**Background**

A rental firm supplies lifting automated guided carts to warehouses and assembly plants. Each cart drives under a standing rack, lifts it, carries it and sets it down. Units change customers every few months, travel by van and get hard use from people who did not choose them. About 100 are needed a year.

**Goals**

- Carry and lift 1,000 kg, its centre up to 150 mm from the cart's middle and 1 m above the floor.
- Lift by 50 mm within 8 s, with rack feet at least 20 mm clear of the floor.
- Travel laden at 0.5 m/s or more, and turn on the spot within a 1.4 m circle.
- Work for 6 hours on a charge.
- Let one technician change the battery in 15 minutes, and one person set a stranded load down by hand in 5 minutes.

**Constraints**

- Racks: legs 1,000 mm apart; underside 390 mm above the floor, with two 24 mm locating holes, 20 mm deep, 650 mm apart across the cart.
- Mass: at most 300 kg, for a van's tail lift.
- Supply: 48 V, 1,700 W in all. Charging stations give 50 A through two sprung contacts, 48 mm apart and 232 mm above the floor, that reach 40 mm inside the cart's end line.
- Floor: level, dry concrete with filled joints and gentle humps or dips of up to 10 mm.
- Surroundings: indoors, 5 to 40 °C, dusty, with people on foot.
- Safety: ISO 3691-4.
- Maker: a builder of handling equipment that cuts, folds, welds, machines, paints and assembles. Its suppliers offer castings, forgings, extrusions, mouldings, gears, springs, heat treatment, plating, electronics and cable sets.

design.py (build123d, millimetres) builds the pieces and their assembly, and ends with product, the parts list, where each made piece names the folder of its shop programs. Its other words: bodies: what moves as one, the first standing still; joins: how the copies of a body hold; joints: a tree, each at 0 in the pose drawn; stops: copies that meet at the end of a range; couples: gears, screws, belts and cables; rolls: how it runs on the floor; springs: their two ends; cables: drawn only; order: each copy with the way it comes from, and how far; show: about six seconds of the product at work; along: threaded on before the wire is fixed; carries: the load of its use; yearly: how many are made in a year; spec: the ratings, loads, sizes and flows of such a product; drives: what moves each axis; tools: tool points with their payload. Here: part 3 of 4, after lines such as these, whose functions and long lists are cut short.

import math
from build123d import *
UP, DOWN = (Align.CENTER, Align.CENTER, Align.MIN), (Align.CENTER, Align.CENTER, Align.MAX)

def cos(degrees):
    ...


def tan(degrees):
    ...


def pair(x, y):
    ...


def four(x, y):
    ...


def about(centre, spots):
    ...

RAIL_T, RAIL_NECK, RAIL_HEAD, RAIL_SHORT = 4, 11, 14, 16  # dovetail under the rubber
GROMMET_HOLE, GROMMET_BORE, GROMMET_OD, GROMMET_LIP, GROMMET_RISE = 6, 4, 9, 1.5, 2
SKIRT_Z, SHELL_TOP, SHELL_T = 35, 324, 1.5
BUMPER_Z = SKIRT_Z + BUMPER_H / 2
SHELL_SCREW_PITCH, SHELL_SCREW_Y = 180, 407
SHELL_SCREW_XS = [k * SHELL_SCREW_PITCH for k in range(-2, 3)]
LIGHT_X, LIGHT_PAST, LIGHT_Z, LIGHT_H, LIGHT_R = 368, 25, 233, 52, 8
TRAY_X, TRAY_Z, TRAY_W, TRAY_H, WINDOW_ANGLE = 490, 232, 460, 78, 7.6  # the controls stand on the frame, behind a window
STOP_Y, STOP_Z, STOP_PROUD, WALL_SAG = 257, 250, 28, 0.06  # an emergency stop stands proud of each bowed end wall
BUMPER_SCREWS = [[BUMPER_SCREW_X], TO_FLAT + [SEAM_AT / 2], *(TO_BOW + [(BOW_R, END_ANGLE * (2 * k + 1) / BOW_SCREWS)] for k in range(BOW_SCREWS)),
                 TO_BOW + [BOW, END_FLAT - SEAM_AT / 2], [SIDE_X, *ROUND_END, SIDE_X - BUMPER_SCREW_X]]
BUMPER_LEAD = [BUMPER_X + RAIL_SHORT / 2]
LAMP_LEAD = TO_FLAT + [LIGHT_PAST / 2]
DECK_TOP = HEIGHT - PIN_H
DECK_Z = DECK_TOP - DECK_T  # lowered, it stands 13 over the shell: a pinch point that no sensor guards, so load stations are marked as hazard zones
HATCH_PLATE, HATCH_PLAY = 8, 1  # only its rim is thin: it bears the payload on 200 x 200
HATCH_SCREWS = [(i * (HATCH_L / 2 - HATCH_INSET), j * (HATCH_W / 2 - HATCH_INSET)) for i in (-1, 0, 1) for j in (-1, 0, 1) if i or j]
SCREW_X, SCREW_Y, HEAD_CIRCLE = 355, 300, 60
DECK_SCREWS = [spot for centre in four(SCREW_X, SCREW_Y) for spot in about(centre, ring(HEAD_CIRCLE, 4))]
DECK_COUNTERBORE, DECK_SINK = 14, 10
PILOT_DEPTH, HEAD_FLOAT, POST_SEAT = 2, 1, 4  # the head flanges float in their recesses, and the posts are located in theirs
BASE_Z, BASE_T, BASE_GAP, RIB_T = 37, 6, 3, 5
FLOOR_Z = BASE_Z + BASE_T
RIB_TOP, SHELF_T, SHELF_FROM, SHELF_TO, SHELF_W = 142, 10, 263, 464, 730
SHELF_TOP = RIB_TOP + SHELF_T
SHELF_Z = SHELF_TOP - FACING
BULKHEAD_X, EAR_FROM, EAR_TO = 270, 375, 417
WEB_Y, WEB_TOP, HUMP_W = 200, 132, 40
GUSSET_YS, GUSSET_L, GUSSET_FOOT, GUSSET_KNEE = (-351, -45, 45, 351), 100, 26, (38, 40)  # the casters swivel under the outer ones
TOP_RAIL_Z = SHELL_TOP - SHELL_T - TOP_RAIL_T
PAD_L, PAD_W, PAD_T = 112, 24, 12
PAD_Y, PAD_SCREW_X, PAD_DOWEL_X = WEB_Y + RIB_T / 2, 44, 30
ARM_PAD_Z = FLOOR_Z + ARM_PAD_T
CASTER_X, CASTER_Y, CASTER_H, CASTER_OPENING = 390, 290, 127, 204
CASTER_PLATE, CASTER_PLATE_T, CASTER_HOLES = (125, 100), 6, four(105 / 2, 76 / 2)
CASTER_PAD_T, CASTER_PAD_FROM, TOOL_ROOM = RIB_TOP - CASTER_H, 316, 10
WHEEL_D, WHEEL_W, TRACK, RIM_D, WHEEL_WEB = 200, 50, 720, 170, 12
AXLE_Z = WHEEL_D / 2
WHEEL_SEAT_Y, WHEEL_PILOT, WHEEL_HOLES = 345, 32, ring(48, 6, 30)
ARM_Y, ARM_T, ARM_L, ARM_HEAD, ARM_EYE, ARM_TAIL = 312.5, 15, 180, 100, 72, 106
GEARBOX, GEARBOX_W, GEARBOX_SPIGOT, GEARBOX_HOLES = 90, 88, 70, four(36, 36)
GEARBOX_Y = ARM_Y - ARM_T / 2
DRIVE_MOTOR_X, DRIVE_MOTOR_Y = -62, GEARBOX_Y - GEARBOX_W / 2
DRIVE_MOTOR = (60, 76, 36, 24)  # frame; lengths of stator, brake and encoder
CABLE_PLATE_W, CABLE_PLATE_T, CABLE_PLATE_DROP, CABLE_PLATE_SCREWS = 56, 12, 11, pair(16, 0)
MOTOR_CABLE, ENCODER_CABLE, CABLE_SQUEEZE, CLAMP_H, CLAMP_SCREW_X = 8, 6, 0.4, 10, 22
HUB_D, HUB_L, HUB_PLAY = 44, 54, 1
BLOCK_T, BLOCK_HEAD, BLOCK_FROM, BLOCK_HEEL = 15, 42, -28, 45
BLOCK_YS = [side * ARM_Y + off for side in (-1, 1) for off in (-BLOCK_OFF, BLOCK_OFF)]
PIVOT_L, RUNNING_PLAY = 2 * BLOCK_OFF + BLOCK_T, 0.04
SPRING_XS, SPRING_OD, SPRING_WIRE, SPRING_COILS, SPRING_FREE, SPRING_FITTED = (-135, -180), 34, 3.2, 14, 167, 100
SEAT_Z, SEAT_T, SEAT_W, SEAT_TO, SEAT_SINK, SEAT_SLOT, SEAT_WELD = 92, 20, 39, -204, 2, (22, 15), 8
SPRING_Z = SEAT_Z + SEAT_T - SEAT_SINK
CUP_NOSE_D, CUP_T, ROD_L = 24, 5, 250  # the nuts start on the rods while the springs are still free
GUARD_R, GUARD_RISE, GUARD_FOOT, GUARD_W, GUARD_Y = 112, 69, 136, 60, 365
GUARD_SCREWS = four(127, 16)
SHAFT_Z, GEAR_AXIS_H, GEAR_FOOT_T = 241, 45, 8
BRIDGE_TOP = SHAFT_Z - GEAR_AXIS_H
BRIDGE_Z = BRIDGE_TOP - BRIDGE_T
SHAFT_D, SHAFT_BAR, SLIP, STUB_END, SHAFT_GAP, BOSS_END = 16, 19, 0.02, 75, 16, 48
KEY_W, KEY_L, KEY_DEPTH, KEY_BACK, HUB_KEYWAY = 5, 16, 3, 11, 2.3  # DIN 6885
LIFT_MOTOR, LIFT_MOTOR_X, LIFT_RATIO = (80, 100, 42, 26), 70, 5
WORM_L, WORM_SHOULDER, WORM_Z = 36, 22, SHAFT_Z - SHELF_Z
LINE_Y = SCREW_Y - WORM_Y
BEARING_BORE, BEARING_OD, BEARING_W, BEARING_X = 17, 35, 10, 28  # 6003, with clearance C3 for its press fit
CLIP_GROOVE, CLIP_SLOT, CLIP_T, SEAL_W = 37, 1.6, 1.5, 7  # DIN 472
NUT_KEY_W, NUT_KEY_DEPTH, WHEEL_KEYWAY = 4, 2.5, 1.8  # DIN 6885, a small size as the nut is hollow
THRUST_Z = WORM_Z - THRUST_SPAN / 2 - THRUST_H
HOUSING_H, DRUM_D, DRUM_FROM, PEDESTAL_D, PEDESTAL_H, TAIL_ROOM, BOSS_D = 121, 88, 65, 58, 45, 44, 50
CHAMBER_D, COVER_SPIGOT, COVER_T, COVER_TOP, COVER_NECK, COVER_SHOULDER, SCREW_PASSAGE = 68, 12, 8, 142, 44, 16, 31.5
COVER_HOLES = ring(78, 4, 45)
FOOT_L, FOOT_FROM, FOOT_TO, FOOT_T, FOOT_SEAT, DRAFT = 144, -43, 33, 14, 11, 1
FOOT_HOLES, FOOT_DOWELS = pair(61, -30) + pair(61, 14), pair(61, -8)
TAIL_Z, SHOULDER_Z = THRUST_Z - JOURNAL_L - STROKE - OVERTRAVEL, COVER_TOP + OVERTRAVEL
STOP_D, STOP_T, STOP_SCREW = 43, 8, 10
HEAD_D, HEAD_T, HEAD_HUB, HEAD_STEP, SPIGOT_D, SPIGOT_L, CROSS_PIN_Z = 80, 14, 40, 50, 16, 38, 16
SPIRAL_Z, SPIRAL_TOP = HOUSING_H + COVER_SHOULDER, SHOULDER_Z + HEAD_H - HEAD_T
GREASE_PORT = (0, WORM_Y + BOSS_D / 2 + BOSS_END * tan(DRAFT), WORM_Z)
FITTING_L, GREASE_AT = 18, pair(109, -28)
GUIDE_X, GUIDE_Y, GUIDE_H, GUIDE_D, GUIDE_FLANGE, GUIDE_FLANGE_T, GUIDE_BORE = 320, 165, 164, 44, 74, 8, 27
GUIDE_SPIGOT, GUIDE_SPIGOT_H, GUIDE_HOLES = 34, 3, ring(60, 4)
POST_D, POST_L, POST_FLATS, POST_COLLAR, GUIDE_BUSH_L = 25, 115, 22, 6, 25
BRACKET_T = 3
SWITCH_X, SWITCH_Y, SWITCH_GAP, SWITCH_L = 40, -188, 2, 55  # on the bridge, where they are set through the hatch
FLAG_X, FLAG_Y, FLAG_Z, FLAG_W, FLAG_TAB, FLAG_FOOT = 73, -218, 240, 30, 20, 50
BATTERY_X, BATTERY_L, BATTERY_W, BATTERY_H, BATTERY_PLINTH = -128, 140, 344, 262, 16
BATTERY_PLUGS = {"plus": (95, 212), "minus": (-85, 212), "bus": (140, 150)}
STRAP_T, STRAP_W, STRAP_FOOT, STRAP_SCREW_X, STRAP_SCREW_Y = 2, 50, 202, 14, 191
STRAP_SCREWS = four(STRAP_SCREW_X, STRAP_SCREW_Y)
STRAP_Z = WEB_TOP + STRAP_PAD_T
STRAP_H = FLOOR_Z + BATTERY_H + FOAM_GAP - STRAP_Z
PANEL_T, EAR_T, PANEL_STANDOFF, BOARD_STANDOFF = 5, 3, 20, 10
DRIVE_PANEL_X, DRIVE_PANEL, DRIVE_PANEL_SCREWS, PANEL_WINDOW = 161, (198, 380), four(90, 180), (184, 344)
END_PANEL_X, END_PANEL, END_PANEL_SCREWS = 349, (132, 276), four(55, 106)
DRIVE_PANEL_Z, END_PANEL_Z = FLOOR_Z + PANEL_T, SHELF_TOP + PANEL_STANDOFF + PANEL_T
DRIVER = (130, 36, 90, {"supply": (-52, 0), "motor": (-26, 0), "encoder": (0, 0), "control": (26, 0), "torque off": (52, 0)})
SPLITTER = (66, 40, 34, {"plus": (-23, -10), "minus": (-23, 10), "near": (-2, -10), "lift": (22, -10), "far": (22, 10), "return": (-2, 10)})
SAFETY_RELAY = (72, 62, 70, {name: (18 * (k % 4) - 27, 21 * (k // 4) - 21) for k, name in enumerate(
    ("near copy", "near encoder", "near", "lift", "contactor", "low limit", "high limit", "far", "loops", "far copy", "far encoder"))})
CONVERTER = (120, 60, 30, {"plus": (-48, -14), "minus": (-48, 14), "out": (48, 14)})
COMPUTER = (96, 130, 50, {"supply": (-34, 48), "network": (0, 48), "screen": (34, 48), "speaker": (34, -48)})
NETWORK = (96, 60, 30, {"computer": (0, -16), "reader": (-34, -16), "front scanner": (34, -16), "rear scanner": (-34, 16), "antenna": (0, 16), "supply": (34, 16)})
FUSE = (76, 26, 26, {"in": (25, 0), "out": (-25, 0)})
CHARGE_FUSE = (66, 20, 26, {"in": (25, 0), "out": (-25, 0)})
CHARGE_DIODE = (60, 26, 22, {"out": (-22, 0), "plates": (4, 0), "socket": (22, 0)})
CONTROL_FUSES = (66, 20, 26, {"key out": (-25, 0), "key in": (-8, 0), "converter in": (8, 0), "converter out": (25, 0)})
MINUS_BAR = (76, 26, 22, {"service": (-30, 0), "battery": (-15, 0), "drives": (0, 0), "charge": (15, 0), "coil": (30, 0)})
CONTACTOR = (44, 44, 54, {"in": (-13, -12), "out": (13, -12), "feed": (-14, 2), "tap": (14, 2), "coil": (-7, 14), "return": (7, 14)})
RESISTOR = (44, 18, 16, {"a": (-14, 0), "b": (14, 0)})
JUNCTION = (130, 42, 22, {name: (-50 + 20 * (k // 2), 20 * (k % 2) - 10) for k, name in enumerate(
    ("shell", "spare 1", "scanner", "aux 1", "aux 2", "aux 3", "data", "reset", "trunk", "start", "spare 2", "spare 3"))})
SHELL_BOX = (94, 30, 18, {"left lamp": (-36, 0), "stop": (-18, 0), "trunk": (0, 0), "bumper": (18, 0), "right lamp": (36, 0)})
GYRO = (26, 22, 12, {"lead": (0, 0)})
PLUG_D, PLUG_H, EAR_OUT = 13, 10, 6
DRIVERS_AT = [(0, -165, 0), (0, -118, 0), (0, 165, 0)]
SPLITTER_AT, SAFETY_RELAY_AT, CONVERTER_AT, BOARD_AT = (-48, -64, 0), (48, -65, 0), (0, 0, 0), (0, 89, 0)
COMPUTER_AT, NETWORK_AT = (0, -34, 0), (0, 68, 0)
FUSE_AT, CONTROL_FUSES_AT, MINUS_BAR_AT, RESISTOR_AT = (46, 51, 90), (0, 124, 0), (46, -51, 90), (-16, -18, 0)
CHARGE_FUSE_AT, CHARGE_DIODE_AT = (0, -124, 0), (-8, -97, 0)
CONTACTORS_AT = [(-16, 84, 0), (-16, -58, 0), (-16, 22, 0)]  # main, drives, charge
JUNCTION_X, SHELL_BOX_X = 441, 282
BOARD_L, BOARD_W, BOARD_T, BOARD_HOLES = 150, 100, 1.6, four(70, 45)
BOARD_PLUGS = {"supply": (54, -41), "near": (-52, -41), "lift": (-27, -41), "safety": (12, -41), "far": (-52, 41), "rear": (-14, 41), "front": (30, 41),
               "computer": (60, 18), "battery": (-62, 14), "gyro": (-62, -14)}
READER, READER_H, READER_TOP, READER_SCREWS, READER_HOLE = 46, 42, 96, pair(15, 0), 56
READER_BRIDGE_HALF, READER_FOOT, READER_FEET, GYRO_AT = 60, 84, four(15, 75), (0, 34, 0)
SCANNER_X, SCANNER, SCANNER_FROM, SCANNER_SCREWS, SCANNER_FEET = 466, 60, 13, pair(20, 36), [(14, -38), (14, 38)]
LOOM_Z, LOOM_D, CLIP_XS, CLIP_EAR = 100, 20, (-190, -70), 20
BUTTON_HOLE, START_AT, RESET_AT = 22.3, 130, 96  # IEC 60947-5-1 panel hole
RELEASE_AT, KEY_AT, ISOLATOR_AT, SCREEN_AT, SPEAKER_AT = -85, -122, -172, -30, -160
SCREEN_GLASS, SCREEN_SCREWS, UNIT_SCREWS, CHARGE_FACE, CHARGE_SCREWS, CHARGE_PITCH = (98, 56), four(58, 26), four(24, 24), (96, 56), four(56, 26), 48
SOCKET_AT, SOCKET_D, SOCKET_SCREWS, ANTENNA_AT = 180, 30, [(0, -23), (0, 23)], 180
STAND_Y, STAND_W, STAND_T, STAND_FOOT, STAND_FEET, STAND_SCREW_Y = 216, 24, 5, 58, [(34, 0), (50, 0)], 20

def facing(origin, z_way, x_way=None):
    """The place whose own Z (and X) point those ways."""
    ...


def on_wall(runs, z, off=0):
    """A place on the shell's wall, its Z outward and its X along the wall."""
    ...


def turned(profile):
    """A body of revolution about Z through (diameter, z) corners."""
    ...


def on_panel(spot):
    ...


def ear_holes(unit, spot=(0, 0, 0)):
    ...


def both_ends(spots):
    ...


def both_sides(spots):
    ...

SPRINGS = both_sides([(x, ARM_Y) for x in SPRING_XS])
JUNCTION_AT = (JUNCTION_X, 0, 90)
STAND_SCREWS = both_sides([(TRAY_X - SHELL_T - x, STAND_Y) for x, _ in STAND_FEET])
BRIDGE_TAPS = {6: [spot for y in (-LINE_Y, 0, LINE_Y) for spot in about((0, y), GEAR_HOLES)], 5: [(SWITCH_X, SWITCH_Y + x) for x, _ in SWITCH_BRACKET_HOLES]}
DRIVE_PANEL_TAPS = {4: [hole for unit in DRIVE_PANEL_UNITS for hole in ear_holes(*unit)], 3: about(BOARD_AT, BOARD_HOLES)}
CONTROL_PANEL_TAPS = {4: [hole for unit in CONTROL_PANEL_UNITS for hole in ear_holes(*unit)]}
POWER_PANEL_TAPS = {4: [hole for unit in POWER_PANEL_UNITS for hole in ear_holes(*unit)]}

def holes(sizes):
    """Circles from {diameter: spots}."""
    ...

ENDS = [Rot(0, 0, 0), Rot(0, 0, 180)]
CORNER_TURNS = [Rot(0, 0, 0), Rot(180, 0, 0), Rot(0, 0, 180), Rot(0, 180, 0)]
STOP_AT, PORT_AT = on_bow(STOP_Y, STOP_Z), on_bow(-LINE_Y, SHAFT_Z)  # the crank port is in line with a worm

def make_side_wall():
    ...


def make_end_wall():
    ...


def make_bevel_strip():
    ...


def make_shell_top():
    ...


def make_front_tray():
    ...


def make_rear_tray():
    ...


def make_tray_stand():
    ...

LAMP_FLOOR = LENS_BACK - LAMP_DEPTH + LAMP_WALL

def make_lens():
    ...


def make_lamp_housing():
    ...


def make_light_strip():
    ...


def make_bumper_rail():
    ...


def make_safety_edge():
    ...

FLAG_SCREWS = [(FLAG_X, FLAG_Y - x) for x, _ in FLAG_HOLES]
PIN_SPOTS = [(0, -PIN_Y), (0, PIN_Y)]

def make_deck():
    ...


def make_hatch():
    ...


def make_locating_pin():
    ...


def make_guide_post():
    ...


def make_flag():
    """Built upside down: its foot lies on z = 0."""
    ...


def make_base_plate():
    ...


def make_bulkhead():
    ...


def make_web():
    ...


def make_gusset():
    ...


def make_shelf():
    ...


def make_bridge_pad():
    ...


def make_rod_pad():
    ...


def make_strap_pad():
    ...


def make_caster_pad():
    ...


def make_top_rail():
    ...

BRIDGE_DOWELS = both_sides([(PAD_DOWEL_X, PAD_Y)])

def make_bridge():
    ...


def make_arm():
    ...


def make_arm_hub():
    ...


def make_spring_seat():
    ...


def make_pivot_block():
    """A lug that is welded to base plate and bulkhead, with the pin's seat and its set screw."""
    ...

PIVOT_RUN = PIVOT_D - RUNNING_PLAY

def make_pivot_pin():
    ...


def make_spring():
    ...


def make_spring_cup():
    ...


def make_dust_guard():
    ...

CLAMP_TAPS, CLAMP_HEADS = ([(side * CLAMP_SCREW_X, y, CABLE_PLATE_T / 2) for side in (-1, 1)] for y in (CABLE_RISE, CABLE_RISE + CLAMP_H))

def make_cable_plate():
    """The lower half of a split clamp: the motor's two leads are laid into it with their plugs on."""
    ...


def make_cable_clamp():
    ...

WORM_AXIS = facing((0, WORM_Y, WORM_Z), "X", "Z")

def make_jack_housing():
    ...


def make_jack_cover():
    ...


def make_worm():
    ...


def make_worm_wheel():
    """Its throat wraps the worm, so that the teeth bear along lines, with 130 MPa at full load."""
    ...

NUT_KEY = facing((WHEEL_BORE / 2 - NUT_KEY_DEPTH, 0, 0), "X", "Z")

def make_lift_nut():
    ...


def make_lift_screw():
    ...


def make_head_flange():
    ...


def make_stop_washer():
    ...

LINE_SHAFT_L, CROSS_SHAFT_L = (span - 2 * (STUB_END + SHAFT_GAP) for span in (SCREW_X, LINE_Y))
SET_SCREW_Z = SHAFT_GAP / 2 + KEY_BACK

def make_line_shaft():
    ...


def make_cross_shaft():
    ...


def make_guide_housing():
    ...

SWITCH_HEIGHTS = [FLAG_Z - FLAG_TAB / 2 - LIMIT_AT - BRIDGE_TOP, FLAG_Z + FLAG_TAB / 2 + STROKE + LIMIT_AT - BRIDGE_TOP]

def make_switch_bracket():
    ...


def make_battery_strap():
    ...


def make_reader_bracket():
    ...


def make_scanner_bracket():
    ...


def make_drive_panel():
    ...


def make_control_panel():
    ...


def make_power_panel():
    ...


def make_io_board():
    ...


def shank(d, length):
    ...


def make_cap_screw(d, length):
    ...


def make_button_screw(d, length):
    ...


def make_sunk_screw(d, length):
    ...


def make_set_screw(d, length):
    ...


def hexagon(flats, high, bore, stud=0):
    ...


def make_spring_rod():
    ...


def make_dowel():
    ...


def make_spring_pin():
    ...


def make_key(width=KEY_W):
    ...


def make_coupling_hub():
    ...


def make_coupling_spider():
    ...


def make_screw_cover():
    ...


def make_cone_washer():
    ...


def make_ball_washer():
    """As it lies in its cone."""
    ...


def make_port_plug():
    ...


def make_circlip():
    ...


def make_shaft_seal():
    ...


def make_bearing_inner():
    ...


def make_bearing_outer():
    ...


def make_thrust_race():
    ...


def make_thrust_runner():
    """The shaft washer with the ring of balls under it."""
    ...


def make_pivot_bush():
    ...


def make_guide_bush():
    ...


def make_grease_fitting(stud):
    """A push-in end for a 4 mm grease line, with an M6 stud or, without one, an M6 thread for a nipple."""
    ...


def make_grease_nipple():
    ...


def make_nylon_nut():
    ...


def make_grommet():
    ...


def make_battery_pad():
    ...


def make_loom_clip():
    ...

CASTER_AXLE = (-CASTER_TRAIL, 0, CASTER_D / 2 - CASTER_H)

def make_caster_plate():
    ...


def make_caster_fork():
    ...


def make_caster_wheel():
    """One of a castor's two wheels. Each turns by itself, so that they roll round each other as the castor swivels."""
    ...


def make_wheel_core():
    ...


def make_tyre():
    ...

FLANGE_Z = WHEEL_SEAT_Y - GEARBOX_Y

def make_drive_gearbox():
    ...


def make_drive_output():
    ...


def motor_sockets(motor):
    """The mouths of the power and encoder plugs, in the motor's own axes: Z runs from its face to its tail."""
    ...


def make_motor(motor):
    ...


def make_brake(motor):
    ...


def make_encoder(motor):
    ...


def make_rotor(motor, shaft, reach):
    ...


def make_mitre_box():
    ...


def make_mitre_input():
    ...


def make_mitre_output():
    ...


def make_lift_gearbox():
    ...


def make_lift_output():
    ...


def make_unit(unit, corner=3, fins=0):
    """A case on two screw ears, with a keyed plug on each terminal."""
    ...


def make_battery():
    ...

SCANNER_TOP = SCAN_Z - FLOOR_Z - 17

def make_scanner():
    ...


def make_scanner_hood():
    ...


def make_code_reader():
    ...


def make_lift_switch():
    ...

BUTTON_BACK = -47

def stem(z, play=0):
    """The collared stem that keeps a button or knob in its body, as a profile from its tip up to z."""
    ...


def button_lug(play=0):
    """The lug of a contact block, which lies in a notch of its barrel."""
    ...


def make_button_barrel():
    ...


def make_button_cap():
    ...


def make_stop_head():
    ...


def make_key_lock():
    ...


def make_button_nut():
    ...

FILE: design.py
def make_button_contacts():
    with BuildPart() as blocks:
        with BuildSketch(Plane.XY.offset(-14)):
            RectangleRounded(30, 38, 2)
        extrude(amount=-10)
        with Locations((0, 0, -14)):
            Cylinder(11, 4, align=DOWN, mode=Mode.SUBTRACT)
        add(button_lug())
        with Locations((0, 0, BUTTON_BACK)):
            Box(20, 38, -24 - BUTTON_BACK, align=UP)
    return blocks.part


def behind_tray(size, deep, screws, plugs):
    """A unit that lies against the tray's back, with tapped holes in its face and plugs or studs behind."""
    with BuildPart() as case:
        with BuildSketch(Plane.XY.offset(-SHELL_T)):
            RectangleRounded(*size, 4)
        extrude(amount=-deep)
        extrude(Pos(Z=-SHELL_T) * holes({4: screws}), -8, mode=Mode.SUBTRACT)
        extrude(Pos(Z=-SHELL_T - deep) * holes({PLUG_D: plugs}), -PLUG_H)
    return case.part


SCREEN_DEEP, SPEAKER_DEEP, ISOLATOR_DEEP, CHARGE_DEEP, ISOLATOR_STUDS = 28, 30, 46, 14, [(0, 16), *pair(12, -16)]  # the last two are on the switched side


def make_touch_screen():
    return behind_tray((130, 72), SCREEN_DEEP, SCREEN_SCREWS, [(0, 20)])


def make_screen_glass():
    with BuildPart() as glass:
        with BuildSketch():
            RectangleRounded(*SCREEN_GLASS, 2)
        extrude(amount=-SHELL_T)
    return glass.part


def make_speaker():
    with BuildPart() as speaker:
        add(behind_tray((60, 60), SPEAKER_DEEP, UNIT_SCREWS, [(0, 0)]))
        add(turned([(0, -SHELL_T), (48, -SHELL_T), (16, -12), (0, -10)]), mode=Mode.SUBTRACT)
    return speaker.part


def make_isolator():
    with BuildPart() as isolator:
        add(behind_tray((60, 60), ISOLATOR_DEEP, UNIT_SCREWS, ISOLATOR_STUDS))
        add(turned([*stem(-SHELL_T, 0.1), (0, -SHELL_T)]), mode=Mode.SUBTRACT)
    return isolator.part


def make_isolator_knob():
    with BuildPart() as knob:
        add(turned([*stem(-SHELL_T), (44, -SHELL_T), (44, 6), (0, 6)]))
        with BuildSketch():
            SlotOverall(42, 10, rotation=90)
        extrude(amount=22)
    return knob.part


SOCKET_DEEP, SOCKET_STUDS, ANTENNA_STUD = 26, [(0, -12), (0, 12)], 14


def make_service_socket():
    with BuildPart() as socket:
        add(behind_tray((38, 58), SOCKET_DEEP, SOCKET_SCREWS, SOCKET_STUDS))
        with BuildSketch(Plane.XY.offset(-SHELL_T)):
            Circle(SOCKET_D / 2)
            add(holes({7: pair(6, 0), 3: [(0, 9)]}), mode=Mode.SUBTRACT)  # sunk poles and a key
        extrude(amount=14)
    return socket.part


def make_antenna():
    with BuildPart() as antenna:
        add(turned([*shank(12, ANTENNA_STUD), (12, 0), (40, 0), (36, 24), (0, 24)]))
        fillet(antenna.edges().group_by(Axis.Z)[-1], 8)
    return antenna.part


CHARGE_OUT, CHARGE_STUD = 26, 36


def make_charge_block():
    with BuildPart() as block:
        add(behind_tray((124, 68), CHARGE_DEEP, CHARGE_SCREWS, pair(CHARGE_PITCH / 2, 0)))
        with BuildSketch(Plane.XY.offset(-SHELL_T)):
            RectangleRounded(*CHARGE_FACE, 4)
        extrude(amount=CHARGE_OUT + SHELL_T)
        extrude(Pos(Z=CHARGE_OUT) * holes({8: pair(CHARGE_PITCH / 2, 0)}), -CHARGE_STUD, mode=Mode.SUBTRACT)
    return block.part


def make_charge_contact():
    with BuildPart() as bar:
        Box(34, 48, 6, align=UP)
        chamfer(bar.edges().group_by(Axis.Z)[-1], 2)
        Cylinder(4, CHARGE_STUD, align=DOWN)
    return bar.part


# ---------------------------------------------------------------- Places
def at(spots, z, down=False):
    return [Location((x, y, z), (180 * down, 0, 0)) for x, y in spots]


def each(outer, inner):
    return [a * b for a in outer for b in inner]


SIDES = (-1, 1)  # near, far
OUTWARD = {-1: "-Y", 1: "Y"}
CASTERS = at(four(CASTER_X, CASTER_Y), CASTER_H)
ARMS = [facing((0, side * ARM_Y, AXLE_Z), "-Y", "X") for side in SIDES]
GEARBOXES = [facing((0, side * GEARBOX_Y, AXLE_Z), OUTWARD[side], "X") for side in SIDES]
WHEELS = each(GEARBOXES, [Pos(Z=FLANGE_Z)])
HUBS = each(ARMS, [Pos(X=ARM_L)])
DRIVE_MOTORS = [facing((DRIVE_MOTOR_X, side * DRIVE_MOTOR_Y, AXLE_Z), "-X", "Z") for side in SIDES]

CABLE_PLATES = [facing((GEARBOX / 2, side * DRIVE_MOTOR_Y, AXLE_Z), "X", "Y") for side in SIDES]
JACKS = [Location((x, y, SHELF_Z), (0, 0, 180 * (y > 0))) for x, y in four(SCREW_X, SCREW_Y)]
WORMS = [jack * WORM_AXIS * Rot(180 * (x * y > 0), 0, 0) for jack, (x, y) in zip(JACKS, four(SCREW_X, SCREW_Y))]  # each with its hexagon outward
WORM_ENDS = each(each(JACKS, [WORM_AXIS]), [Rot(180, 0, 0), Rot(0, 0, 0)])
THRUSTS = each(JACKS, [Pos(Z=THRUST_Z), Location((0, 0, 2 * WORM_Z - THRUST_Z), (180, 0, 0))])
LIFT_BOX = Pos(0, 0, SHAFT_Z)
LIFT_MOTOR_AT = facing((LIFT_MOTOR_X, 0, SHAFT_Z), "X", "-Y")
MITRES = [Location((0, side * LINE_Y, SHAFT_Z), (0, 0, 180 * (side > 0))) for side in SIDES]
MITRE_OUTPUTS = [facing((0, side * LINE_Y, SHAFT_Z), "X", "Z") for side in SIDES]
JOINT_AT = STUB_END + SHAFT_GAP / 2
LINE_SHAFTS = [facing((x, y, SHAFT_Z), "X", "Z") for x, y in four(SCREW_X / 2, LINE_Y)]
CROSS_SHAFTS = [facing((0, side * LINE_Y / 2, SHAFT_Z), "Y", "Z") for side in SIDES]
COUPLINGS = ([facing((x, side * LINE_Y, SHAFT_Z), "X", "Z") for side in SIDES for x in (JOINT_AT - SCREW_X, -JOINT_AT, JOINT_AT, SCREW_X - JOINT_AT)]
             + [facing((0, y, SHAFT_Z), "Y", "Z") for y in (JOINT_AT - LINE_Y, -JOINT_AT, JOINT_AT, LINE_Y - JOINT_AT)])
COUPLING_HUBS = each(COUPLINGS, [Rot(180, 0, 0), Rot(0, 0, 0)])
GREASE_FITTINGS = each(JACKS, [facing(GREASE_PORT, "Y")])
GUIDES = at(four(GUIDE_X, GUIDE_Y), SHELF_Z)
SWITCHES = [facing((SWITCH_X, FLAG_Y + SWITCH_GAP, BRIDGE_TOP + z), "Y", "X") for z in SWITCH_HEIGHTS]
ON_DRIVE_PANEL, ON_CONTROL_PANEL, ON_POWER_PANEL = Pos(DRIVE_PANEL_X, 0, DRIVE_PANEL_Z), Pos(END_PANEL_X, 0, END_PANEL_Z), Pos(-END_PANEL_X, 0, END_PANEL_Z)
BOARD = ON_DRIVE_PANEL * on_panel(BOARD_AT) * Pos(Z=BOARD_STANDOFF)
JUNCTIONS = each(ENDS, [Pos(Z=SHELF_TOP) * on_panel(JUNCTION_AT)])
SHELL_BOXES = each(ENDS, [facing((SHELL_BOX_X, 0, SHELL_TOP - SHELL_T), "-Z", "-Y")])
SCANNERS = each(ENDS, [Pos(SCANNER_X, 0, FLOOR_Z)])
READER_AT = Pos(Z=FLOOR_Z + READER_TOP)
ON_READER_BRACKET = READER_AT * Pos(Z=BRACKET_T)
BATTERY_AT, STRAP_AT = Pos(BATTERY_X, 0, FLOOR_Z), Pos(BATTERY_X, 0, STRAP_Z)
CLIPS = [facing((x, side * WEB_Y, LOOM_Z), OUTWARD[-side], "Z") for side in SIDES for x in CLIP_XS]
GROMMETS = each(ENDS, [on_wall(BUMPER_LEAD, BUMPER_Z + GROMMET_RISE)])
LAMPS = each([Pos(Z=LIGHT_Z)], CORNER_TURNS)
FRONT_TRAY, REAR_TRAY = TRAYS = each(ENDS, [facing((TRAY_X, 0, TRAY_Z), "X", "Y")])
STOPS, PORTS = each(ENDS, [STOP_AT]), each(ENDS, [PORT_AT])
STARTS_AT, RESETS = (each(TRAYS, [Pos(X=x)]) for x in (START_AT, RESET_AT))
RELEASE, KEY_SWITCH, ISOLATOR, SOCKET = (REAR_TRAY * Pos(X=x) for x in (RELEASE_AT, KEY_AT, ISOLATOR_AT, SOCKET_AT))
SCREEN, SPEAKER, ANTENNA = (FRONT_TRAY * Pos(X=x) for x in (SCREEN_AT, SPEAKER_AT, ANTENNA_AT))
GREASE_INLETS = each(TRAYS, at(GREASE_AT, -SHELL_T, True))
BUTTONS = STARTS_AT + RESETS
NUT_H, THIN_NUT_H = 10.8, 6


def key_in(z):
    return facing((SHAFT_D / 2 - KEY_DEPTH, 0, z), "X", "Z")


def copies(piece, places):
    return [place * piece for place in places]


if __name__ == "__main__":
    m3x6, m4x8, m4x10, m4x12, m5x8, m5x10, m5x12, m5x16, m6x10, m6x16, m8x20, m8x25, m8x30, m8x35 = (make_cap_screw(*size) for size in (
        (3, 6), (4, 8), (4, 10), (4, 12), (5, 8), (5, 10), (5, 12), (5, 16), (6, 10), (6, 16), (8, 20), (8, 25), (8, 30), (8, 35)))
    dowel, key, tray_screw, nut, thin_nut = make_dowel(), make_key(), make_button_screw(4, 8), hexagon(18, NUT_H, 12), hexagon(18, THIN_NUT_H, 12)
    contactor, nylon_nut, mitre_box, mitre_input, mitre_output = make_unit(CONTACTOR, corner=14), make_nylon_nut(), make_mitre_box(), make_mitre_input(), make_mitre_output()
    barrel, cap, button_nut, contacts = make_button_barrel(), make_button_cap(), make_button_nut(), make_button_contacts()
    assembly = Compound(children=[
        Pos(Z=BASE_Z) * make_base_plate(),  # Base plate-1
        *copies(make_bulkhead(), each(ENDS, [facing((BULKHEAD_X, 0, FLOOR_Z), "X", "Y")])),  # Bulkhead
        *copies(make_web(), [facing((0, y, FLOOR_Z), "-Y", "X") for y in (-WEB_Y, WEB_Y + RIB_T)]),  # Web
        *copies(make_gusset(), each(ENDS, [facing((BULKHEAD_X + RIB_T, y + RIB_T / 2, FLOOR_Z), "-Y", "X") for y in GUSSET_YS])),  # Gusset
        *copies(make_shelf(), each(ENDS, [Pos(Z=RIB_TOP)])),  # Shelf
        *copies(make_bridge_pad(), at(both_sides([(0, PAD_Y)]), BRIDGE_Z - PAD_T)),  # Bridge pad
        *copies(make_strap_pad(), each([Pos(BATTERY_X, 0, WEB_TOP)], ENDS[::-1])),  # Strap pad
        *copies(make_rod_pad(), at(both_sides([(0, ARM_Y)]), FLOOR_Z)),  # Rod pad
        *copies(make_top_rail(), at(both_sides([(0, SHELL_SCREW_Y)]), TOP_RAIL_Z)),  # Top rail
        *copies(make_pivot_block(), [facing((ARM_L, y + BLOCK_T / 2, FLOOR_Z), "-Y", "X") for y in BLOCK_YS]),  # Pivot block
        *copies(make_caster_pad(), [Pos(Z=CASTER_H + CASTER_PAD_T / 2) * turn * Pos(Z=-CASTER_PAD_T / 2) for turn in CORNER_TURNS]),  # Caster pad

        *copies(make_caster_plate(), CASTERS),  # Caster plate
        *copies(make_caster_fork(), CASTERS),  # Caster fork
        *copies(make_caster_wheel(), each(CASTERS, [facing(CASTER_AXLE, way) for way in ("-Y", "Y")])),  # Caster wheel
        *copies(m8x20, each(CASTERS, at(CASTER_HOLES, -CASTER_PLATE_T, True))),  # Caster screw

        *copies(make_pivot_pin(), [facing((ARM_L, side * (ARM_Y + PIVOT_L / 2), AXLE_Z), OUTWARD[side]) for side in SIDES]),  # Pivot pin
        *copies(make_set_screw(6, 8), at([(ARM_L, y) for y in BLOCK_YS], AXLE_Z + PIVOT_RUN / 2 + 8)),  # Pivot set screw
        *copies(make_arm(), each(ARMS, [Pos(Z=-ARM_T / 2)])),  # Arm
        *copies(make_arm_hub(), each(HUBS, [Pos(Z=-HUB_L / 2)])),  # Arm hub
        *copies(make_pivot_bush(), each(HUBS, [facing((0, 0, HUB_L / 2), "Z"), facing((0, 0, -HUB_L / 2), "-Z")])),  # Pivot bush
        *copies(make_spring_seat(), at(both_sides([(0, ARM_Y)]), SEAT_Z)),  # Spring seat
        *copies(make_spring_rod(), at(SPRINGS, FLOOR_Z - 2 + ROD_L)),  # Spring rod
        *copies(make_spring(), at(SPRINGS, SPRING_Z)),  # Spring
        *copies(make_spring_cup(), at(SPRINGS, SPRING_Z + SPRING_FITTED)),  # Spring cup
        *copies(nut, at(SPRINGS, SPRING_Z + SPRING_FITTED + CUP_T)),  # Rod nut
        *copies(thin_nut, at(SPRINGS, ARM_PAD_Z) + at(SPRINGS, SPRING_Z + SPRING_FITTED + CUP_T + NUT_H)),  # Rod lock nut
        *copies(make_drive_gearbox(), GEARBOXES),  # Drive gearbox
        *copies(make_drive_output(), GEARBOXES),  # Drive output
        *copies(make_motor(DRIVE_MOTOR), DRIVE_MOTORS),  # Drive motor
        *copies(make_rotor(DRIVE_MOTOR, 14, -DRIVE_MOTOR_X - 16), DRIVE_MOTORS),  # Drive rotor
        *copies(make_brake(DRIVE_MOTOR), DRIVE_MOTORS),  # Drive brake
        *copies(make_encoder(DRIVE_MOTOR), DRIVE_MOTORS),  # Drive encoder
        *copies(m8x30, each(GEARBOXES, at(GEARBOX_HOLES, ARM_T))),  # Gearbox screw
        *copies(make_wheel_core(), WHEELS),  # Wheel core
        *copies(make_tyre(), WHEELS),  # Tyre
        *copies(m8x25, each(WHEELS, at(WHEEL_HOLES, WHEEL_WEB))),  # Wheel screw
        *copies(make_cable_plate(), CABLE_PLATES),  # Cable plate
        *copies(make_cap_screw(5, 20), each(CABLE_PLATES, at(CABLE_PLATE_SCREWS, CABLE_PLATE_T))),  # Cable plate screw
        *copies(make_cable_clamp(), CABLE_PLATES),  # Cable clamp
        *copies(make_cap_screw(4, 20), each(CABLE_PLATES, [facing(spot, "Y") for spot in CLAMP_HEADS])),  # Cable clamp screw
        *copies(make_dust_guard(), at(both_sides([(0, GUARD_Y)]), FLOOR_Z)),  # Dust guard
        *copies(m5x8, at(both_sides(about((0, GUARD_Y), GUARD_SCREWS)), FLOOR_Z + SHELL_T)),  # Guard screw

        Pos(Z=BRIDGE_Z) * make_bridge(),  # Bridge-1
        *copies(m8x20, at(four(PAD_SCREW_X, PAD_Y), BRIDGE_TOP)),  # Bridge screw
        *copies(dowel, at(BRIDGE_DOWELS, BRIDGE_Z - PAD_T)),  # Bridge dowel
        LIFT_BOX * make_lift_gearbox(),  # Lift gearbox-1
        LIFT_BOX * facing((0, 0, 0), "Y", "Z") * make_lift_output(),  # Lift output-1
        LIFT_MOTOR_AT * make_motor(LIFT_MOTOR),  # Lift motor-1
        LIFT_MOTOR_AT * make_rotor(LIFT_MOTOR, 19, LIFT_MOTOR_X - 11),  # Lift rotor-1
        LIFT_MOTOR_AT * make_brake(LIFT_MOTOR),  # Lift brake-1
        LIFT_MOTOR_AT * make_encoder(LIFT_MOTOR),  # Lift encoder-1
        MITRES[0] * mitre_box,  # Mitre box-1
        MITRES[0] * facing((0, 0, 0), "Y", "Z") * mitre_input,  # Mitre input-1
        MITRE_OUTPUTS[0] * mitre_output,  # Mitre output-1
        MITRES[1] * mitre_box,  # Far mitre box-1
        MITRES[1] * facing((0, 0, 0), "Y", "Z") * mitre_input,  # Far mitre input-1
        MITRE_OUTPUTS[1] * mitre_output,  # Far mitre output-1
        *copies(m6x16, at(BRIDGE_TAPS[6], BRIDGE_TOP + GEAR_FOOT_T)),  # Gear foot screw
        *copies(make_line_shaft(), LINE_SHAFTS),  # Line shaft
        *copies(key, each(LINE_SHAFTS, [key_in(side * (LINE_SHAFT_L / 2 - KEY_BACK)) for side in SIDES])),  # Line key
        *copies(make_cross_shaft(), CROSS_SHAFTS),  # Cross shaft
        *copies(key, each(CROSS_SHAFTS, [key_in(side * (CROSS_SHAFT_L / 2 - KEY_BACK)) for side in SIDES])),  # Cross key
        *copies(make_coupling_hub(), COUPLING_HUBS),  # Coupling hub
        *copies(make_coupling_spider(), COUPLINGS),  # Coupling spider
        *copies(make_set_screw(6, 10), each(COUPLING_HUBS, [facing((SHAFT_D / 2 - KEY_DEPTH + KEY_W + 10, 0, SET_SCREW_Z), "X")])),  # Coupling screw

        *copies(make_jack_housing(), JACKS),  # Jack housing
        *copies(m8x20, each(JACKS, at(FOOT_HOLES, FOOT_SEAT))),  # Jack screw
        *copies(dowel, each(JACKS, at(FOOT_DOWELS, 1 + RIB_TOP - SHELF_Z))),  # Jack dowel
        *copies(make_jack_cover(), each(JACKS, [Pos(Z=HOUSING_H)])),  # Jack cover
        *copies(m5x16, each(JACKS, at(COVER_HOLES, HOUSING_H + COVER_T))),  # Cover screw
        *copies(make_grease_fitting(5.5), GREASE_FITTINGS),  # Grease fitting
        *copies(make_worm(), WORMS),  # Worm
        *copies(key, [facing((x, y, SHAFT_Z + SHAFT_D / 2 - KEY_DEPTH), "Z", "X") for x, y in four(SCREW_X - STUB_END + KEY_BACK, LINE_Y)]),  # Worm key
        *copies(make_bearing_inner(), each(WORM_ENDS, [Pos(Z=BEARING_X)])),  # Worm bearing inner
        *copies(make_bearing_outer(), each(WORM_ENDS, [Pos(Z=BEARING_X)])),  # Worm bearing outer
        *copies(make_circlip(), each(WORM_ENDS, [Pos(Z=BEARING_X + BEARING_W + (CLIP_SLOT - CLIP_T) / 2)])),  # Circlip
        *copies(make_shaft_seal(), each(WORM_ENDS, [Pos(Z=BOSS_END - SEAL_W)])),  # Shaft seal
        *copies(make_thrust_race(), THRUSTS),  # Thrust race
        *copies(make_thrust_runner(), THRUSTS),  # Thrust runner
        *copies(make_worm_wheel(), each(JACKS, [Pos(Z=WORM_Z)])),  # Worm wheel
        *copies(make_lift_nut(), each(JACKS, [Pos(Z=WORM_Z)])),  # Lift nut
        *copies(make_key(NUT_KEY_W), each(JACKS, [Pos(Z=WORM_Z) * NUT_KEY])),  # Nut key
        *copies(make_lift_screw(), each(JACKS, [Pos(Z=TAIL_Z)])),  # Lift screw
        *copies(make_stop_washer(), each(JACKS, at([(0, 0)], TAIL_Z, True))),  # Stop washer
        *copies(make_sunk_screw(STOP_SCREW, 25), each(JACKS, at([(0, 0)], TAIL_Z - STOP_T, True))),  # Stop screw
        *copies(make_cone_washer(), each(JACKS, [Pos(Z=SHOULDER_Z)])),  # Cone washer
        *copies(make_ball_washer(), each(JACKS, [Pos(Z=SHOULDER_Z)])),  # Ball washer
        *copies(make_head_flange(), each(JACKS, [Pos(Z=SHOULDER_Z)])),  # Head flange
        *copies(make_spring_pin(), each(JACKS, [facing((0, HEAD_HUB / 2, SHOULDER_Z + CROSS_PIN_Z), "Y")])),  # Head pin
        *copies(make_screw_cover(), each(JACKS, [Pos(Z=SPIRAL_Z)])),  # Screw cover

        *copies(make_guide_housing(), GUIDES),  # Guide housing
        *copies(make_guide_bush(), each(GUIDES, [Pos(Z=GUIDE_H - GUIDE_BUSH_L)])),  # Guide bush
        *copies(m6x16, each(GUIDES, at(GUIDE_HOLES, GUIDE_FLANGE_T))),  # Guide screw
        facing((SWITCH_X, SWITCH_Y, BRIDGE_TOP), "Z", "Y") * make_switch_bracket(),  # Switch bracket-1
        *copies(m5x12, at(BRIDGE_TAPS[5], BRIDGE_TOP + BRACKET_T)),  # Switch bracket screw
        *copies(make_lift_switch(), SWITCHES),  # Lift switch
        *copies(thin_nut, each(SWITCHES, [Pos(Z=SWITCH_Y - FLAG_Y - SWITCH_GAP + z) for z in (-THIN_NUT_H, BRACKET_T)])),  # Switch nut

        Pos(Z=DECK_Z) * make_deck(),  # Deck-1
        *copies(m8x35, at(DECK_SCREWS, DECK_TOP - DECK_SINK)),  # Deck screw
        Pos(Z=DECK_TOP - HATCH_PLATE) * make_hatch(),  # Hatch-1
        *copies(make_sunk_screw(3, 10), at(HATCH_SCREWS, DECK_TOP)),  # Hatch screw
        *copies(make_locating_pin(), at(PIN_SPOTS, DECK_TOP)),  # Locating pin
        *copies(make_guide_post(), at(four(GUIDE_X, GUIDE_Y), DECK_Z + POST_SEAT, True)),  # Guide post
        facing((FLAG_X, FLAG_Y, DECK_Z), "-Z", "-Y") * make_flag(),  # Flag-1
        *copies(m5x12, at(FLAG_SCREWS, DECK_Z - BRACKET_T, True)),  # Flag screw

        *copies(make_side_wall(), ENDS),  # Side wall
        *copies(make_end_wall(), ENDS),  # End wall
        *copies(make_bevel_strip(), ENDS),  # Bevel strip
        Pos(Z=SHELL_TOP - SHELL_T) * make_shell_top(),  # Shell top-1
        *copies(make_button_screw(5, 8), at(both_sides([(x, SHELL_SCREW_Y) for x in SHELL_SCREW_XS]), SHELL_TOP)),  # Shell screw
        *copies(make_unit(SHELL_BOX), SHELL_BOXES),  # Shell box
        *copies(make_button_screw(4, 12), each(SHELL_BOXES, at(ear_holes(SHELL_BOX), -SHELL_T, True))),  # Shell box screw
        *copies(nylon_nut, each(SHELL_BOXES, at(ear_holes(SHELL_BOX), EAR_T))),  # Shell box nut
        *copies(make_lens(), LAMPS),  # Lens
        *copies(make_lamp_housing(), LAMPS),  # Lamp housing
        *copies(make_light_strip(), LAMPS),  # Light strip
        *copies(make_bumper_rail(), each(ENDS, [Pos(Z=BUMPER_Z)])),  # Bumper rail
        *copies(make_sunk_screw(4, 10), each(ENDS, [on_wall(runs, BUMPER_Z, RAIL_T) for runs in BUMPER_SCREWS])),  # Bumper screw
        *copies(hexagon(7, 3.2, 4), each(ENDS, [on_wall(runs, BUMPER_Z, -SHELL_T) * Rot(180, 0, 90) for runs in BUMPER_SCREWS])),  # Bumper nut
        *copies(make_grommet(), GROMMETS),  # Grommet
        *copies(make_safety_edge(), each(ENDS, [Pos(Z=BUMPER_Z)])),  # Safety edge
        *copies(barrel, STOPS),  # Stop barrel
        *copies(make_stop_head(), STOPS),  # Stop head
        *copies(button_nut, each(STOPS, [Pos(Z=-WALL_SAG)])),  # Stop nut
        *copies(contacts, STOPS),  # Stop contacts
        *copies(make_port_plug(), PORTS),  # Port plug

        FRONT_TRAY * make_front_tray(),  # Front tray-1
        REAR_TRAY * make_rear_tray(),  # Rear tray-1
        *copies(make_tray_stand(), each(ENDS, [facing((TRAY_X - SHELL_T, side * STAND_Y, SHELF_TOP), "Z", "-X") for side in SIDES])),  # Tray stand
        *copies(m5x12, at(both_ends(STAND_SCREWS), SHELF_TOP + STAND_T)),  # Stand screw
        *copies(make_grease_fitting(0), GREASE_INLETS),  # Grease inlet
        *copies(make_grease_nipple(), each(TRAYS, at(GREASE_AT, 0))),  # Grease nipple
        ANTENNA * make_antenna(),  # Antenna-1
        ANTENNA * Pos(Z=-SHELL_T - THIN_NUT_H) * thin_nut,  # Antenna nut-1
        SOCKET * make_service_socket(),  # Service socket-1
        *copies(barrel, BUTTONS),  # Button barrel
        *copies(cap, STARTS_AT),  # Start cap
        *copies(cap, RESETS),  # Reset cap
        *copies(button_nut, BUTTONS),  # Button nut
        *copies(contacts, BUTTONS),  # Button contacts
        RELEASE * barrel,  # Release barrel-1
        RELEASE * cap,  # Release cap-1
        RELEASE * button_nut,  # Release nut-1
        RELEASE * contacts,  # Release contacts-1
        KEY_SWITCH * barrel,  # Key barrel-1
        KEY_SWITCH * make_key_lock(),  # Key lock-1
        KEY_SWITCH * button_nut,  # Key nut-1
        KEY_SWITCH * contacts,  # Key contacts-1
        SCREEN * make_touch_screen(),  # Touch screen-1
        SCREEN * make_screen_glass(),  # Screen glass-1
        SPEAKER * make_speaker(),  # Speaker-1
        ISOLATOR * make_isolator(),  # Isolator-1
        ISOLATOR * make_isolator_knob(),  # Isolator knob-1
        REAR_TRAY * make_charge_block(),  # Charge block-1
        *copies(make_charge_contact(), each([REAR_TRAY], at(pair(CHARGE_PITCH / 2, 0), CHARGE_OUT))),  # Charge contact
        *copies(tray_screw, each([SCREEN], at(SCREEN_SCREWS, 0)) + each([SPEAKER, ISOLATOR], at(UNIT_SCREWS, 0)) + each([REAR_TRAY], at(CHARGE_SCREWS, 0))),  # Tray screw
        *copies(tray_screw, each([SOCKET], at(SOCKET_SCREWS, 0))),  # Socket screw
        *copies(tray_screw, each(TRAYS, at(four(STAND_Y, STAND_SCREW_Y), 0))),  # Tray fixing screw

        BATTERY_AT * make_battery(),  # Battery-1
        STRAP_AT * make_battery_strap(),  # Battery strap-1
        STRAP_AT * Pos(Z=STRAP_H) * make_battery_pad(),  # Battery pad-1
        *copies(m6x10, each([STRAP_AT], at(STRAP_SCREWS, STRAP_T))),  # Strap screw
        ON_DRIVE_PANEL * Pos(Z=-PANEL_T) * make_drive_panel(),  # Drive panel-1
        ON_CONTROL_PANEL * Pos(Z=-PANEL_T) * make_control_panel(),  # Control panel-1
        ON_POWER_PANEL * Pos(Z=-PANEL_T) * make_power_panel(),  # Power panel-1
        *copies(hexagon(8, PANEL_STANDOFF, 5, 8), at(both_ends(about((END_PANEL_X, 0), END_PANEL_SCREWS)), SHELF_TOP)),  # Panel standoff
        *copies(m5x12, each([ON_DRIVE_PANEL], at(DRIVE_PANEL_SCREWS, 0)) + each([ON_CONTROL_PANEL, ON_POWER_PANEL], at(END_PANEL_SCREWS, 0))),  # Panel screw
        *copies(make_unit(DRIVER, fins=12), each([ON_DRIVE_PANEL], [on_panel(spot) for spot in DRIVERS_AT])),  # Servo driver
        ON_DRIVE_PANEL * on_panel(SPLITTER_AT) * make_unit(SPLITTER),  # Distribution block-1
        ON_DRIVE_PANEL * on_panel(SAFETY_RELAY_AT) * make_unit(SAFETY_RELAY),  # Safety relay-1
        ON_DRIVE_PANEL * on_panel(CONVERTER_AT) * make_unit(CONVERTER, fins=12),  # Converter-1
        ON_CONTROL_PANEL * on_panel(COMPUTER_AT) * make_unit(COMPUTER, fins=10),  # Computer-1
        ON_CONTROL_PANEL * on_panel(NETWORK_AT) * make_unit(NETWORK),  # Network switch-1
        ON_POWER_PANEL * on_panel(FUSE_AT) * make_unit(FUSE),  # Main fuse-1
        ON_POWER_PANEL * on_panel(CHARGE_FUSE_AT) * make_unit(CHARGE_FUSE),  # Charge fuse-1
        ON_POWER_PANEL * on_panel(CHARGE_DIODE_AT) * make_unit(CHARGE_DIODE),  # Charge diode-1
        ON_POWER_PANEL * on_panel(CONTROL_FUSES_AT) * make_unit(CONTROL_FUSES),  # Control fuses-1
        ON_POWER_PANEL * on_panel(MINUS_BAR_AT) * make_unit(MINUS_BAR),  # Minus bar-1
        ON_POWER_PANEL * on_panel(RESISTOR_AT) * make_unit(RESISTOR),  # Precharge resistor-1
        ON_POWER_PANEL * on_panel(CONTACTORS_AT[0]) * contactor,  # Main contactor-1
        *copies(contactor, each([ON_POWER_PANEL], [on_panel(spot) for spot in CONTACTORS_AT[1:]])),  # Contactor
        *copies(make_unit(JUNCTION), JUNCTIONS),  # Junction box

        *copies(m4x8, each([ON_DRIVE_PANEL], at(DRIVE_PANEL_TAPS[4], EAR_T)) + each([ON_CONTROL_PANEL], at(CONTROL_PANEL_TAPS[4], EAR_T)) + each([ON_POWER_PANEL], at(POWER_PANEL_TAPS[4], EAR_T))),  # Unit screw
        *copies(m4x10, each(JUNCTIONS, at(ear_holes(JUNCTION), EAR_T))),  # Junction screw
        BOARD * make_io_board(),  # IO board-1
        *copies(hexagon(5.5, BOARD_STANDOFF, 3, 6), each([BOARD], at(BOARD_HOLES, -BOARD_STANDOFF))),  # Board standoff
        *copies(m3x6, each([BOARD], at(BOARD_HOLES, BOARD_T))),  # Board screw
        Pos(Z=FLOOR_Z) * make_reader_bracket(),  # Reader bracket-1
        READER_AT * make_code_reader(),  # Code reader-1
        ON_READER_BRACKET * on_panel(GYRO_AT) * make_unit(GYRO),  # Gyro-1
        *copies(m4x12, each([ON_READER_BRACKET], at(ear_holes(GYRO, GYRO_AT), EAR_T))),  # Gyro screw
        *copies(nylon_nut, each([READER_AT], at(ear_holes(GYRO, GYRO_AT), 0, True))),  # Gyro nut
        *copies(m4x10, each([ON_READER_BRACKET], at(READER_SCREWS, 0))),  # Reader screw
        *copies(make_scanner_bracket(), SCANNERS),  # Scanner bracket
        *copies(make_scanner(), SCANNERS),  # Scanner
        *copies(make_scanner_hood(), each(SCANNERS, [Pos(SCANNER / 2, 0, SCANNER_TOP)])),  # Scanner hood
        *copies(m4x10, each(SCANNERS, [facing((-BRACKET_T, y, z), "-X") for y, z in SCANNER_SCREWS])),  # Scanner screw
        *copies(m5x10, at(READER_FEET + both_ends(about((SCANNER_X, 0), SCANNER_FEET)), FLOOR_Z + BRACKET_T)),  # Bracket screw
        *copies(make_loom_clip(), CLIPS),  # Loom clip
        *copies(m5x8, each(CLIPS, [Pos(CLIP_EAR, 0, 3)])),  # Clip screw
    ])


# ---------------------------------------------------------------- Cables
BEND = 3.5  # radius of a bend, in cable diameters
HEADER_H = 8.6  # Micro-Fit headers on the board
RED, DARK, GREY, MOTOR_ORANGE, GREEN, YELLOW = (f"{colour} rubber" for colour in ("red", "black", "grey", "orange", "green", "yellow"))
NYLON = "white plastic"


def mouth(place, spot, way="Z"):
    """Where a lead leaves a part, and the way it leaves."""
    return Plane(place * facing(spot, way))


def terminal(carrier, spot, unit):
    return lambda name: mouth(carrier * on_panel(spot), (*unit[3][name], unit[2] + PLUG_H))


def header(name):
    return mouth(BOARD, (*BOARD_PLUGS[name], BOARD_T + HEADER_H))


def battery(name):
    return mouth(BATTERY_AT, (-BATTERY_L / 2 - PLUG_H, *BATTERY_PLUGS[name]), "-X")


def behind(place, deep, spot=(0, 0)):
    return mouth(place, (*spot, -SHELL_T - deep - PLUG_H), "-Z")


def button(place, y=0):
    return mouth(place, (0, y, BUTTON_BACK), "-Z")


def lamp(k):
    return mouth(LAMPS[k] * on_wall(LAMP_LEAD, 0, LAMP_FLOOR), (0, 0, 0), "-Z")


def edge(k):
    return mouth(GROMMETS[k], (0, 0, GROMMET_LIP), "-Z")


def grease(place):
    return mouth(place, (0, 0, FITTING_L))


def motor(place, sizes, k):
    return mouth(place, motor_sockets(sizes)[k], "-Z")


def lane(side, x, y=0, z=0):
    """A corner in line with the loom clips."""
    return x, side * (WEB_Y - LOOM_D / 2 - 1.5) + y, LOOM_Z + z


def cable(d, finish, start, out, corners, back, end, arm=None):
    """It runs straight for out and back mm from its two plugs and is bent round each corner. On an arm it lies fast as far as the clamp."""
    row = [start.origin, start.origin + start.z_dir * out, *map(Vector, corners), end.origin + end.z_dir * back, end.origin]
    points = [(start.origin, start.z_dir)]
    if arm:
        points.append((Vector(GEARBOX / 2 + CABLE_PLATE_T, start.origin.Y, start.origin.Z), start.z_dir))
    fast = len(points) if arm else 0
    for before, corner, beyond in zip(row, row[1:], row[2:]):
        a, b = (corner - before).normalized(), (beyond - corner).normalized()
        half, radius = a.get_angle(b) / 2, BEND * d
        leg, rise = radius * tan(half), radius / cos(half) - radius
        points += [(corner - a * leg, a), (corner + (b - a).normalized() * rise, (a + b).normalized()), (corner + b * leg, b)]
    points.append((end.origin, -end.z_dir))
    if arm:
        del points[fast:fast + 2]  # the first bend hangs free, and gives as the arm swings
    return {"d": d, "finish": finish, "through": [[arm if k < fast else "frame", list(point), list(way)] for k, (point, way) in enumerate(points)]}


near_driver, lift_driver, far_driver = (terminal(ON_DRIVE_PANEL, spot, DRIVER) for spot in DRIVERS_AT)
block, relay, converter = terminal(ON_DRIVE_PANEL, SPLITTER_AT, SPLITTER), terminal(ON_DRIVE_PANEL, SAFETY_RELAY_AT, SAFETY_RELAY), terminal(ON_DRIVE_PANEL, CONVERTER_AT, CONVERTER)
computer, network, gyro = terminal(ON_CONTROL_PANEL, COMPUTER_AT, COMPUTER), terminal(ON_CONTROL_PANEL, NETWORK_AT, NETWORK), terminal(ON_READER_BRACKET, GYRO_AT, GYRO)
fuse, minus, resistor = terminal(ON_POWER_PANEL, FUSE_AT, FUSE), terminal(ON_POWER_PANEL, MINUS_BAR_AT, MINUS_BAR), terminal(ON_POWER_PANEL, RESISTOR_AT, RESISTOR)
control_fuses = terminal(ON_POWER_PANEL, CONTROL_FUSES_AT, CONTROL_FUSES)
charge_fuse, diode = terminal(ON_POWER_PANEL, CHARGE_FUSE_AT, CHARGE_FUSE), terminal(ON_POWER_PANEL, CHARGE_DIODE_AT, CHARGE_DIODE)
main, drives, charge = (terminal(ON_POWER_PANEL, spot, CONTACTOR) for spot in CONTACTORS_AT)
front, rear = (terminal(place, (0, 0, 0), JUNCTION) for place in JUNCTIONS)
front_shell, rear_shell = (terminal(place, (0, 0, 0), SHELL_BOX) for place in SHELL_BOXES)

# 48 V, battery, 100 A fuse, 16 mm2: isolator, main contactor (coil on the key switch, 2 A fuse), then the converter (7.5 A fuse) and the drive contactor.
# 48 V, drive contactor, 45 A: distribution block with a 30 A fuse for each of the three servo drivers (25 A, 60 A peak); a 100 ohm resistor charges them first.
# 48 V, charging, 50 A: contacts, charge contactor (coil on a board output, mirror contact read back), diode, 63 A fuse, the isolator's switched side.
# 48 V, service socket, 50 A: joins at the diode, for a hand charger that wakes a flat battery. The diode keeps the battery off socket and contacts.
# 24 V, converter, 6 A, 5 A fuse on the board: computer and screen, network switch and its camera, gyro, safety relay with the brakes, scanners, lights, coils and the drivers' logic.
# Near and far wheel motors (11 A, 30 A peak) and lift motor (20 A, 45 A peak): each on its own driver, by an orange cable. No fans.
# Brakes, 24 V 0.5 A each: fed only by the safety relay, which switches both poles. Their cores run in the yellow cables and loop on into the
#   orange ones at the drivers; a driver can only ask the relay to open its brake.
# Stop buttons, safety edges and scanners: shell box or junction box, trunk, board, safety relay. It opens the drive contactor and each
#   driver's torque-off input, so that the resistor cannot feed a motor, and shuts the brakes.
# Brake release: button and key switch each reach the relay on an NO and an NC line. It opens the three brakes only while the button is held,
#   with the key at service, torque off, no stop button pressed, and under 0.3 m/s. The cart can then be pushed, and the lift cranked.
# Final limit switches: straight to the relay, which takes torque from the lift alone. With the key at service, holding reset gives it back
#   for a second, and the driver backs the deck off.
# Wheel encoders: sine and cosine go by green cables to the relay, which checks them and copies them to the drivers. The lift's goes to its driver.
# By speed and direction the relay picks the scanners' fields over two antivalent pairs, and any other pattern stops the cart: 0.6 m ahead or
#   astern in travel, and under 0.1 m/s the short field, for docking and for driving under a rack. Both scanners send data.
# Start and reset buttons: junction box, trunk, board inputs. Lights: board outputs.
# The shell carries lights, stop buttons and safety edges, all wired before it goes on. They meet in a box at each end of its top opening, where one plug frees them.
# Four nylon lines lead grease from the nipples on the trays to the jacks.
CABLES = [
    cable(8, RED, battery("plus"), 64, [], 18, fuse("in")),  # battery to fuse
    cable(8, RED, fuse("out"), 32, [], 33, behind(ISOLATOR, ISOLATOR_DEEP, ISOLATOR_STUDS[0])),  # fuse to isolator
    cable(8, RED, behind(ISOLATOR, ISOLATOR_DEEP, ISOLATOR_STUDS[1]), 23, [], 53, main("in")),  # isolator to main contactor
    cable(8, RED, main("out"), 32, [(-378, 34, 272)], 32, drives("in")),  # main to drive contactor
    cable(8, RED, drives("out"), 48, [(-246, -70, 236), lane(-1, -246, z=4.6), lane(-1, -2, z=4.6), (32, -154, 124)], 32, block("plus")),  # drive rail
    cable(8, DARK, battery("minus"), 66, [], 12, minus("battery")),  # battery return
    cable(8, DARK, minus("drives"), 32, [(-256, -92, 240), lane(-1, -256, z=-4.6), lane(-1, 50, z=-4.6), (90, -188, 124)], 32, block("minus")),  # drive return
    cable(8, RED, behind(REAR_TRAY, CHARGE_DEEP, (-CHARGE_PITCH / 2, 0)), 15, [(-417, 25, 272)], 24, charge("in")),  # charging plus
    cable(8, RED, charge("out"), 30, [], 56, diode("plates")),  # charge contactor to diode
    cable(8, RED, diode("out"), 15, [], 55, charge_fuse("in")),  # diode to charge fuse
    cable(8, RED, charge_fuse("out"), 23, [(-393, -43, 254)], 27, behind(ISOLATOR, ISOLATOR_DEEP, ISOLATOR_STUDS[2])),  # charge fuse to isolator
    cable(8, DARK, behind(REAR_TRAY, CHARGE_DEEP, (CHARGE_PITCH / 2, 0)), 12, [], 30, minus("charge")),  # charging return
    cable(4, RED, main("tap"), 20, [], 48, control_fuses("converter in")),  # converter fuse
    cable(4, RED, control_fuses("converter out"), 28, [(-284, 76, 202), (-284, -94, 202), lane(-1, -218, y=7), lane(-1, -16, y=7), (-2, -168, 106)], 18, converter("plus")),  # converter supply
    cable(4, DARK, block("return"), 18, [(112, 4, 110)], 10, converter("minus")),  # converter return
    cable(3, RED, drives("feed"), 14, [], 52, resistor("a")),  # precharge in
    cable(3, RED, resistor("b"), 52, [], 14, drives("tap")),  # precharge out
    cable(3, RED, main("feed"), 16, [], 44, control_fuses("key in")),  # key switch fuse
    cable(3, RED, control_fuses("key out"), 8, [], 4, button(KEY_SWITCH, 10)),  # key switch supply
    cable(3, RED, button(KEY_SWITCH, -10), 4, [], 18, main("coil")),  # main coil
    cable(3, DARK, main("return"), 18, [], 50, minus("coil")),  # main coil return
    cable(MOTOR_CABLE, MOTOR_ORANGE, motor(DRIVE_MOTORS[0], DRIVE_MOTOR, 0), 236, [(134, -224, 180)], 32, near_driver("motor"), "near arm"),  # near motor and brake
    cable(ENCODER_CABLE, GREEN, motor(DRIVE_MOTORS[0], DRIVE_MOTOR, 1), 272, [(139, -183, 156)], 23, relay("near encoder"), "near arm"),  # near encoder
    cable(MOTOR_CABLE, MOTOR_ORANGE, motor(DRIVE_MOTORS[1], DRIVE_MOTOR, 0), 236, [], 52, far_driver("motor"), "far arm"),  # far motor and brake
    cable(ENCODER_CABLE, GREEN, motor(DRIVE_MOTORS[1], DRIVE_MOTOR, 1), 290, [(173, 82, 163)], 19, relay("far encoder"), "far arm"),  # far encoder
    cable(4, GREEN, relay("near copy"), 23, [], 17, near_driver("encoder")),  # near encoder's copy
    cable(4, GREEN, relay("far copy"), 13, [], 16, far_driver("encoder")),  # far encoder's copy
    cable(8, MOTOR_ORANGE, motor(LIFT_MOTOR_AT, LIFT_MOTOR, 0), 48, [], 16, lift_driver("motor")),  # lift motor and brake
    cable(6, GREEN, motor(LIFT_MOTOR_AT, LIFT_MOTOR, 1), 38, [], 12, lift_driver("encoder")),  # lift encoder
    cable(7, DARK, block("near"), 54, [(110, -86, 178)], 30, near_driver("supply")),  # near driver supply
    cable(7, DARK, block("lift"), 84, [], 28, lift_driver("supply")),  # lift driver supply
